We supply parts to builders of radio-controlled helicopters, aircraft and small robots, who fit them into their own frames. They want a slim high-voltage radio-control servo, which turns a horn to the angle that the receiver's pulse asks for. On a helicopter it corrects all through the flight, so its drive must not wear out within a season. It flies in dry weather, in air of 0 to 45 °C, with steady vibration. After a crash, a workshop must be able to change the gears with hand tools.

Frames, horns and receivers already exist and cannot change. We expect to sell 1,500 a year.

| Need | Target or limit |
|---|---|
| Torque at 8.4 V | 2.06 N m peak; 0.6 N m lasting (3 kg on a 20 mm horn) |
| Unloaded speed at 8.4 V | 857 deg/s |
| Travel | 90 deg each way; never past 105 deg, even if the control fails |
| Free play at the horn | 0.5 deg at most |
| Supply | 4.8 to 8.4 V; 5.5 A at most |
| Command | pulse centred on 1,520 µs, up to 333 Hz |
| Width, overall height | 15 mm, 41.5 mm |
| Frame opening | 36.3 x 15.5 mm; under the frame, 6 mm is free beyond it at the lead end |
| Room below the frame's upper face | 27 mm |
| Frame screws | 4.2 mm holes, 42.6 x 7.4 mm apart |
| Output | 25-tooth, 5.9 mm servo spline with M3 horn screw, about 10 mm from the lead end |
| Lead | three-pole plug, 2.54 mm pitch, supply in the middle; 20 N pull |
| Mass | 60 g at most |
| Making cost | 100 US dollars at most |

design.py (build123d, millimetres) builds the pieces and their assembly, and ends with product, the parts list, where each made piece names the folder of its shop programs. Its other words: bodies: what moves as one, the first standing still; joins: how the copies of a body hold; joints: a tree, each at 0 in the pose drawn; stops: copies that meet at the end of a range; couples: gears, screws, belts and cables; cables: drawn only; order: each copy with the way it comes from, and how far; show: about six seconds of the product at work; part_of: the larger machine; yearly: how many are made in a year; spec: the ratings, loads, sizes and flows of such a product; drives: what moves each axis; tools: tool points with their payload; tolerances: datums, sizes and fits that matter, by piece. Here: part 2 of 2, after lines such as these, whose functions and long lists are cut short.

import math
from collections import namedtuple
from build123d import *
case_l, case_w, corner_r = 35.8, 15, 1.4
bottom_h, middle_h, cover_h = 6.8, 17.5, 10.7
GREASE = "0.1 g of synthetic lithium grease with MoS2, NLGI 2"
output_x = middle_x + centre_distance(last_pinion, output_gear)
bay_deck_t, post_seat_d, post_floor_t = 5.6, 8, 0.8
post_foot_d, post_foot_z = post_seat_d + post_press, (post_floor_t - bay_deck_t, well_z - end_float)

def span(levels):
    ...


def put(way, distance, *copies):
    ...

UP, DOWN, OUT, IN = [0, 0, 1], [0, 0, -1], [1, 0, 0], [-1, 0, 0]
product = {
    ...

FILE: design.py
    "order": [
        {"put": ["Middle case-1"]},
        # The post is pressed on the top of its foot, with an anvil in the empty bay
        put(UP, 15, "Bearing post-1"),
        {"group": "motor", "steps": [{"put": ["Motor-1", "Motor rotor-1"]}, put(UP, 5, "Motor pinion-1")]},
        put(DOWN, 25, "@motor"),
        put(UP, 15, "Small screw-1", "Small screw-2"),
        put(DOWN, 30, "Potentiometer-1", "Potentiometer shaft-1"),
        put(DOWN, 25, "Small screw-3"),
        put(UP, 15, "Middle pin-1", "Far pin-1"),
        put(UP, 15, "Middle shim-1", "Far shim-1"),
        # Pins, bores and teeth are greased as each gear drops on; all gears lift off again by hand
        {"group": "first gear", "steps": [{"put": ["First wheel-1"]}, put(UP, 5, "First pinion-1")]},
        put(UP, 15, "@first gear"),
        {"group": "second gear", "steps": [{"put": ["Hat wheel-1"]}, put(UP, 6, "Second pinion-1")]},
        put(UP, 12, "@second gear"),
        # The third gear is laid in mesh with the output gear, and the two are lowered together
        {"group": "third gear", "steps": [{"put": ["Third pinion-1"]}, put(UP, 5, "Third wheel-1")]},
        {"group": "output", "steps": [{"put": ["Output gear-1"]}, put(DOWN, 8, "Lower inner ring-2", "Lower outer ring-2"),
                                      put(DOWN, 5, "Lower inner ring-1", "Lower outer ring-1"), put(IN, 10, "@third gear")]},
        put(UP, 15, "@output"),
        {"group": "gear cover", "steps": [{"put": ["Gear cover-1"]}, put(DOWN, 12, "Middle bush-1", "Pin bush-1"), put(DOWN, 14, "Upper inner ring-1", "Upper outer ring-1")]},
        put(UP, 20, "@gear cover"),
        {"group": "boards", "steps": [{"put": ["Power board-1"]}, put(UP, 5, "Board header-1"), put(UP, 5, "Control board-1")]},
        put(DOWN, 14, "@boards"),
        # Grommet and plug are on the lead before it is soldered to the boards
        put(DOWN, 8, "Grommet-1"),
        {"group": "bottom cover", "steps": [{"put": ["Bottom cover-1"]}, put(UP, 10, "Insulating sheet-1"), put(UP, 10, "Foam pad-1", "Foam pad-2")]},
        put(DOWN, 10, "@bottom cover"),
        # These, like the three small screws, go in with thread locker
        put(DOWN, 30, *[f"Case screw-{k}" for k in range(1, 5)]),
        put(OUT, 10, "Plug-1"),
    ],
    "show": [
        {"move": {"output": 60}, "seconds": 1},
        {"move": {"output": -60}, "seconds": 1.5},
        {"move": {"output": 85}, "seconds": 1.5},
        {"move": {"output": -85}, "seconds": 1.5},
        {"move": {"output": 0}, "seconds": 1},
    ],
    "tolerances": {
        "Middle case": {"features": [{"at": [output_x, 0, middle_h + sum(post_foot_z) / 2], "d": post_seat_d, "size": "H6"}]},
        "Bearing post": {"features": [{"at": [post_foot_d / 2, 0, span(post_foot_z) / 2], "size": "js5"}]},
    },
    "spec": {
        "grams": 47,
        "volts": 8.4,
        "grease": GREASE,
        "size": [None, case_w, 41.5],
        "loads": [{"joint": "output", "newton_metres": 2.06}],
    },
}
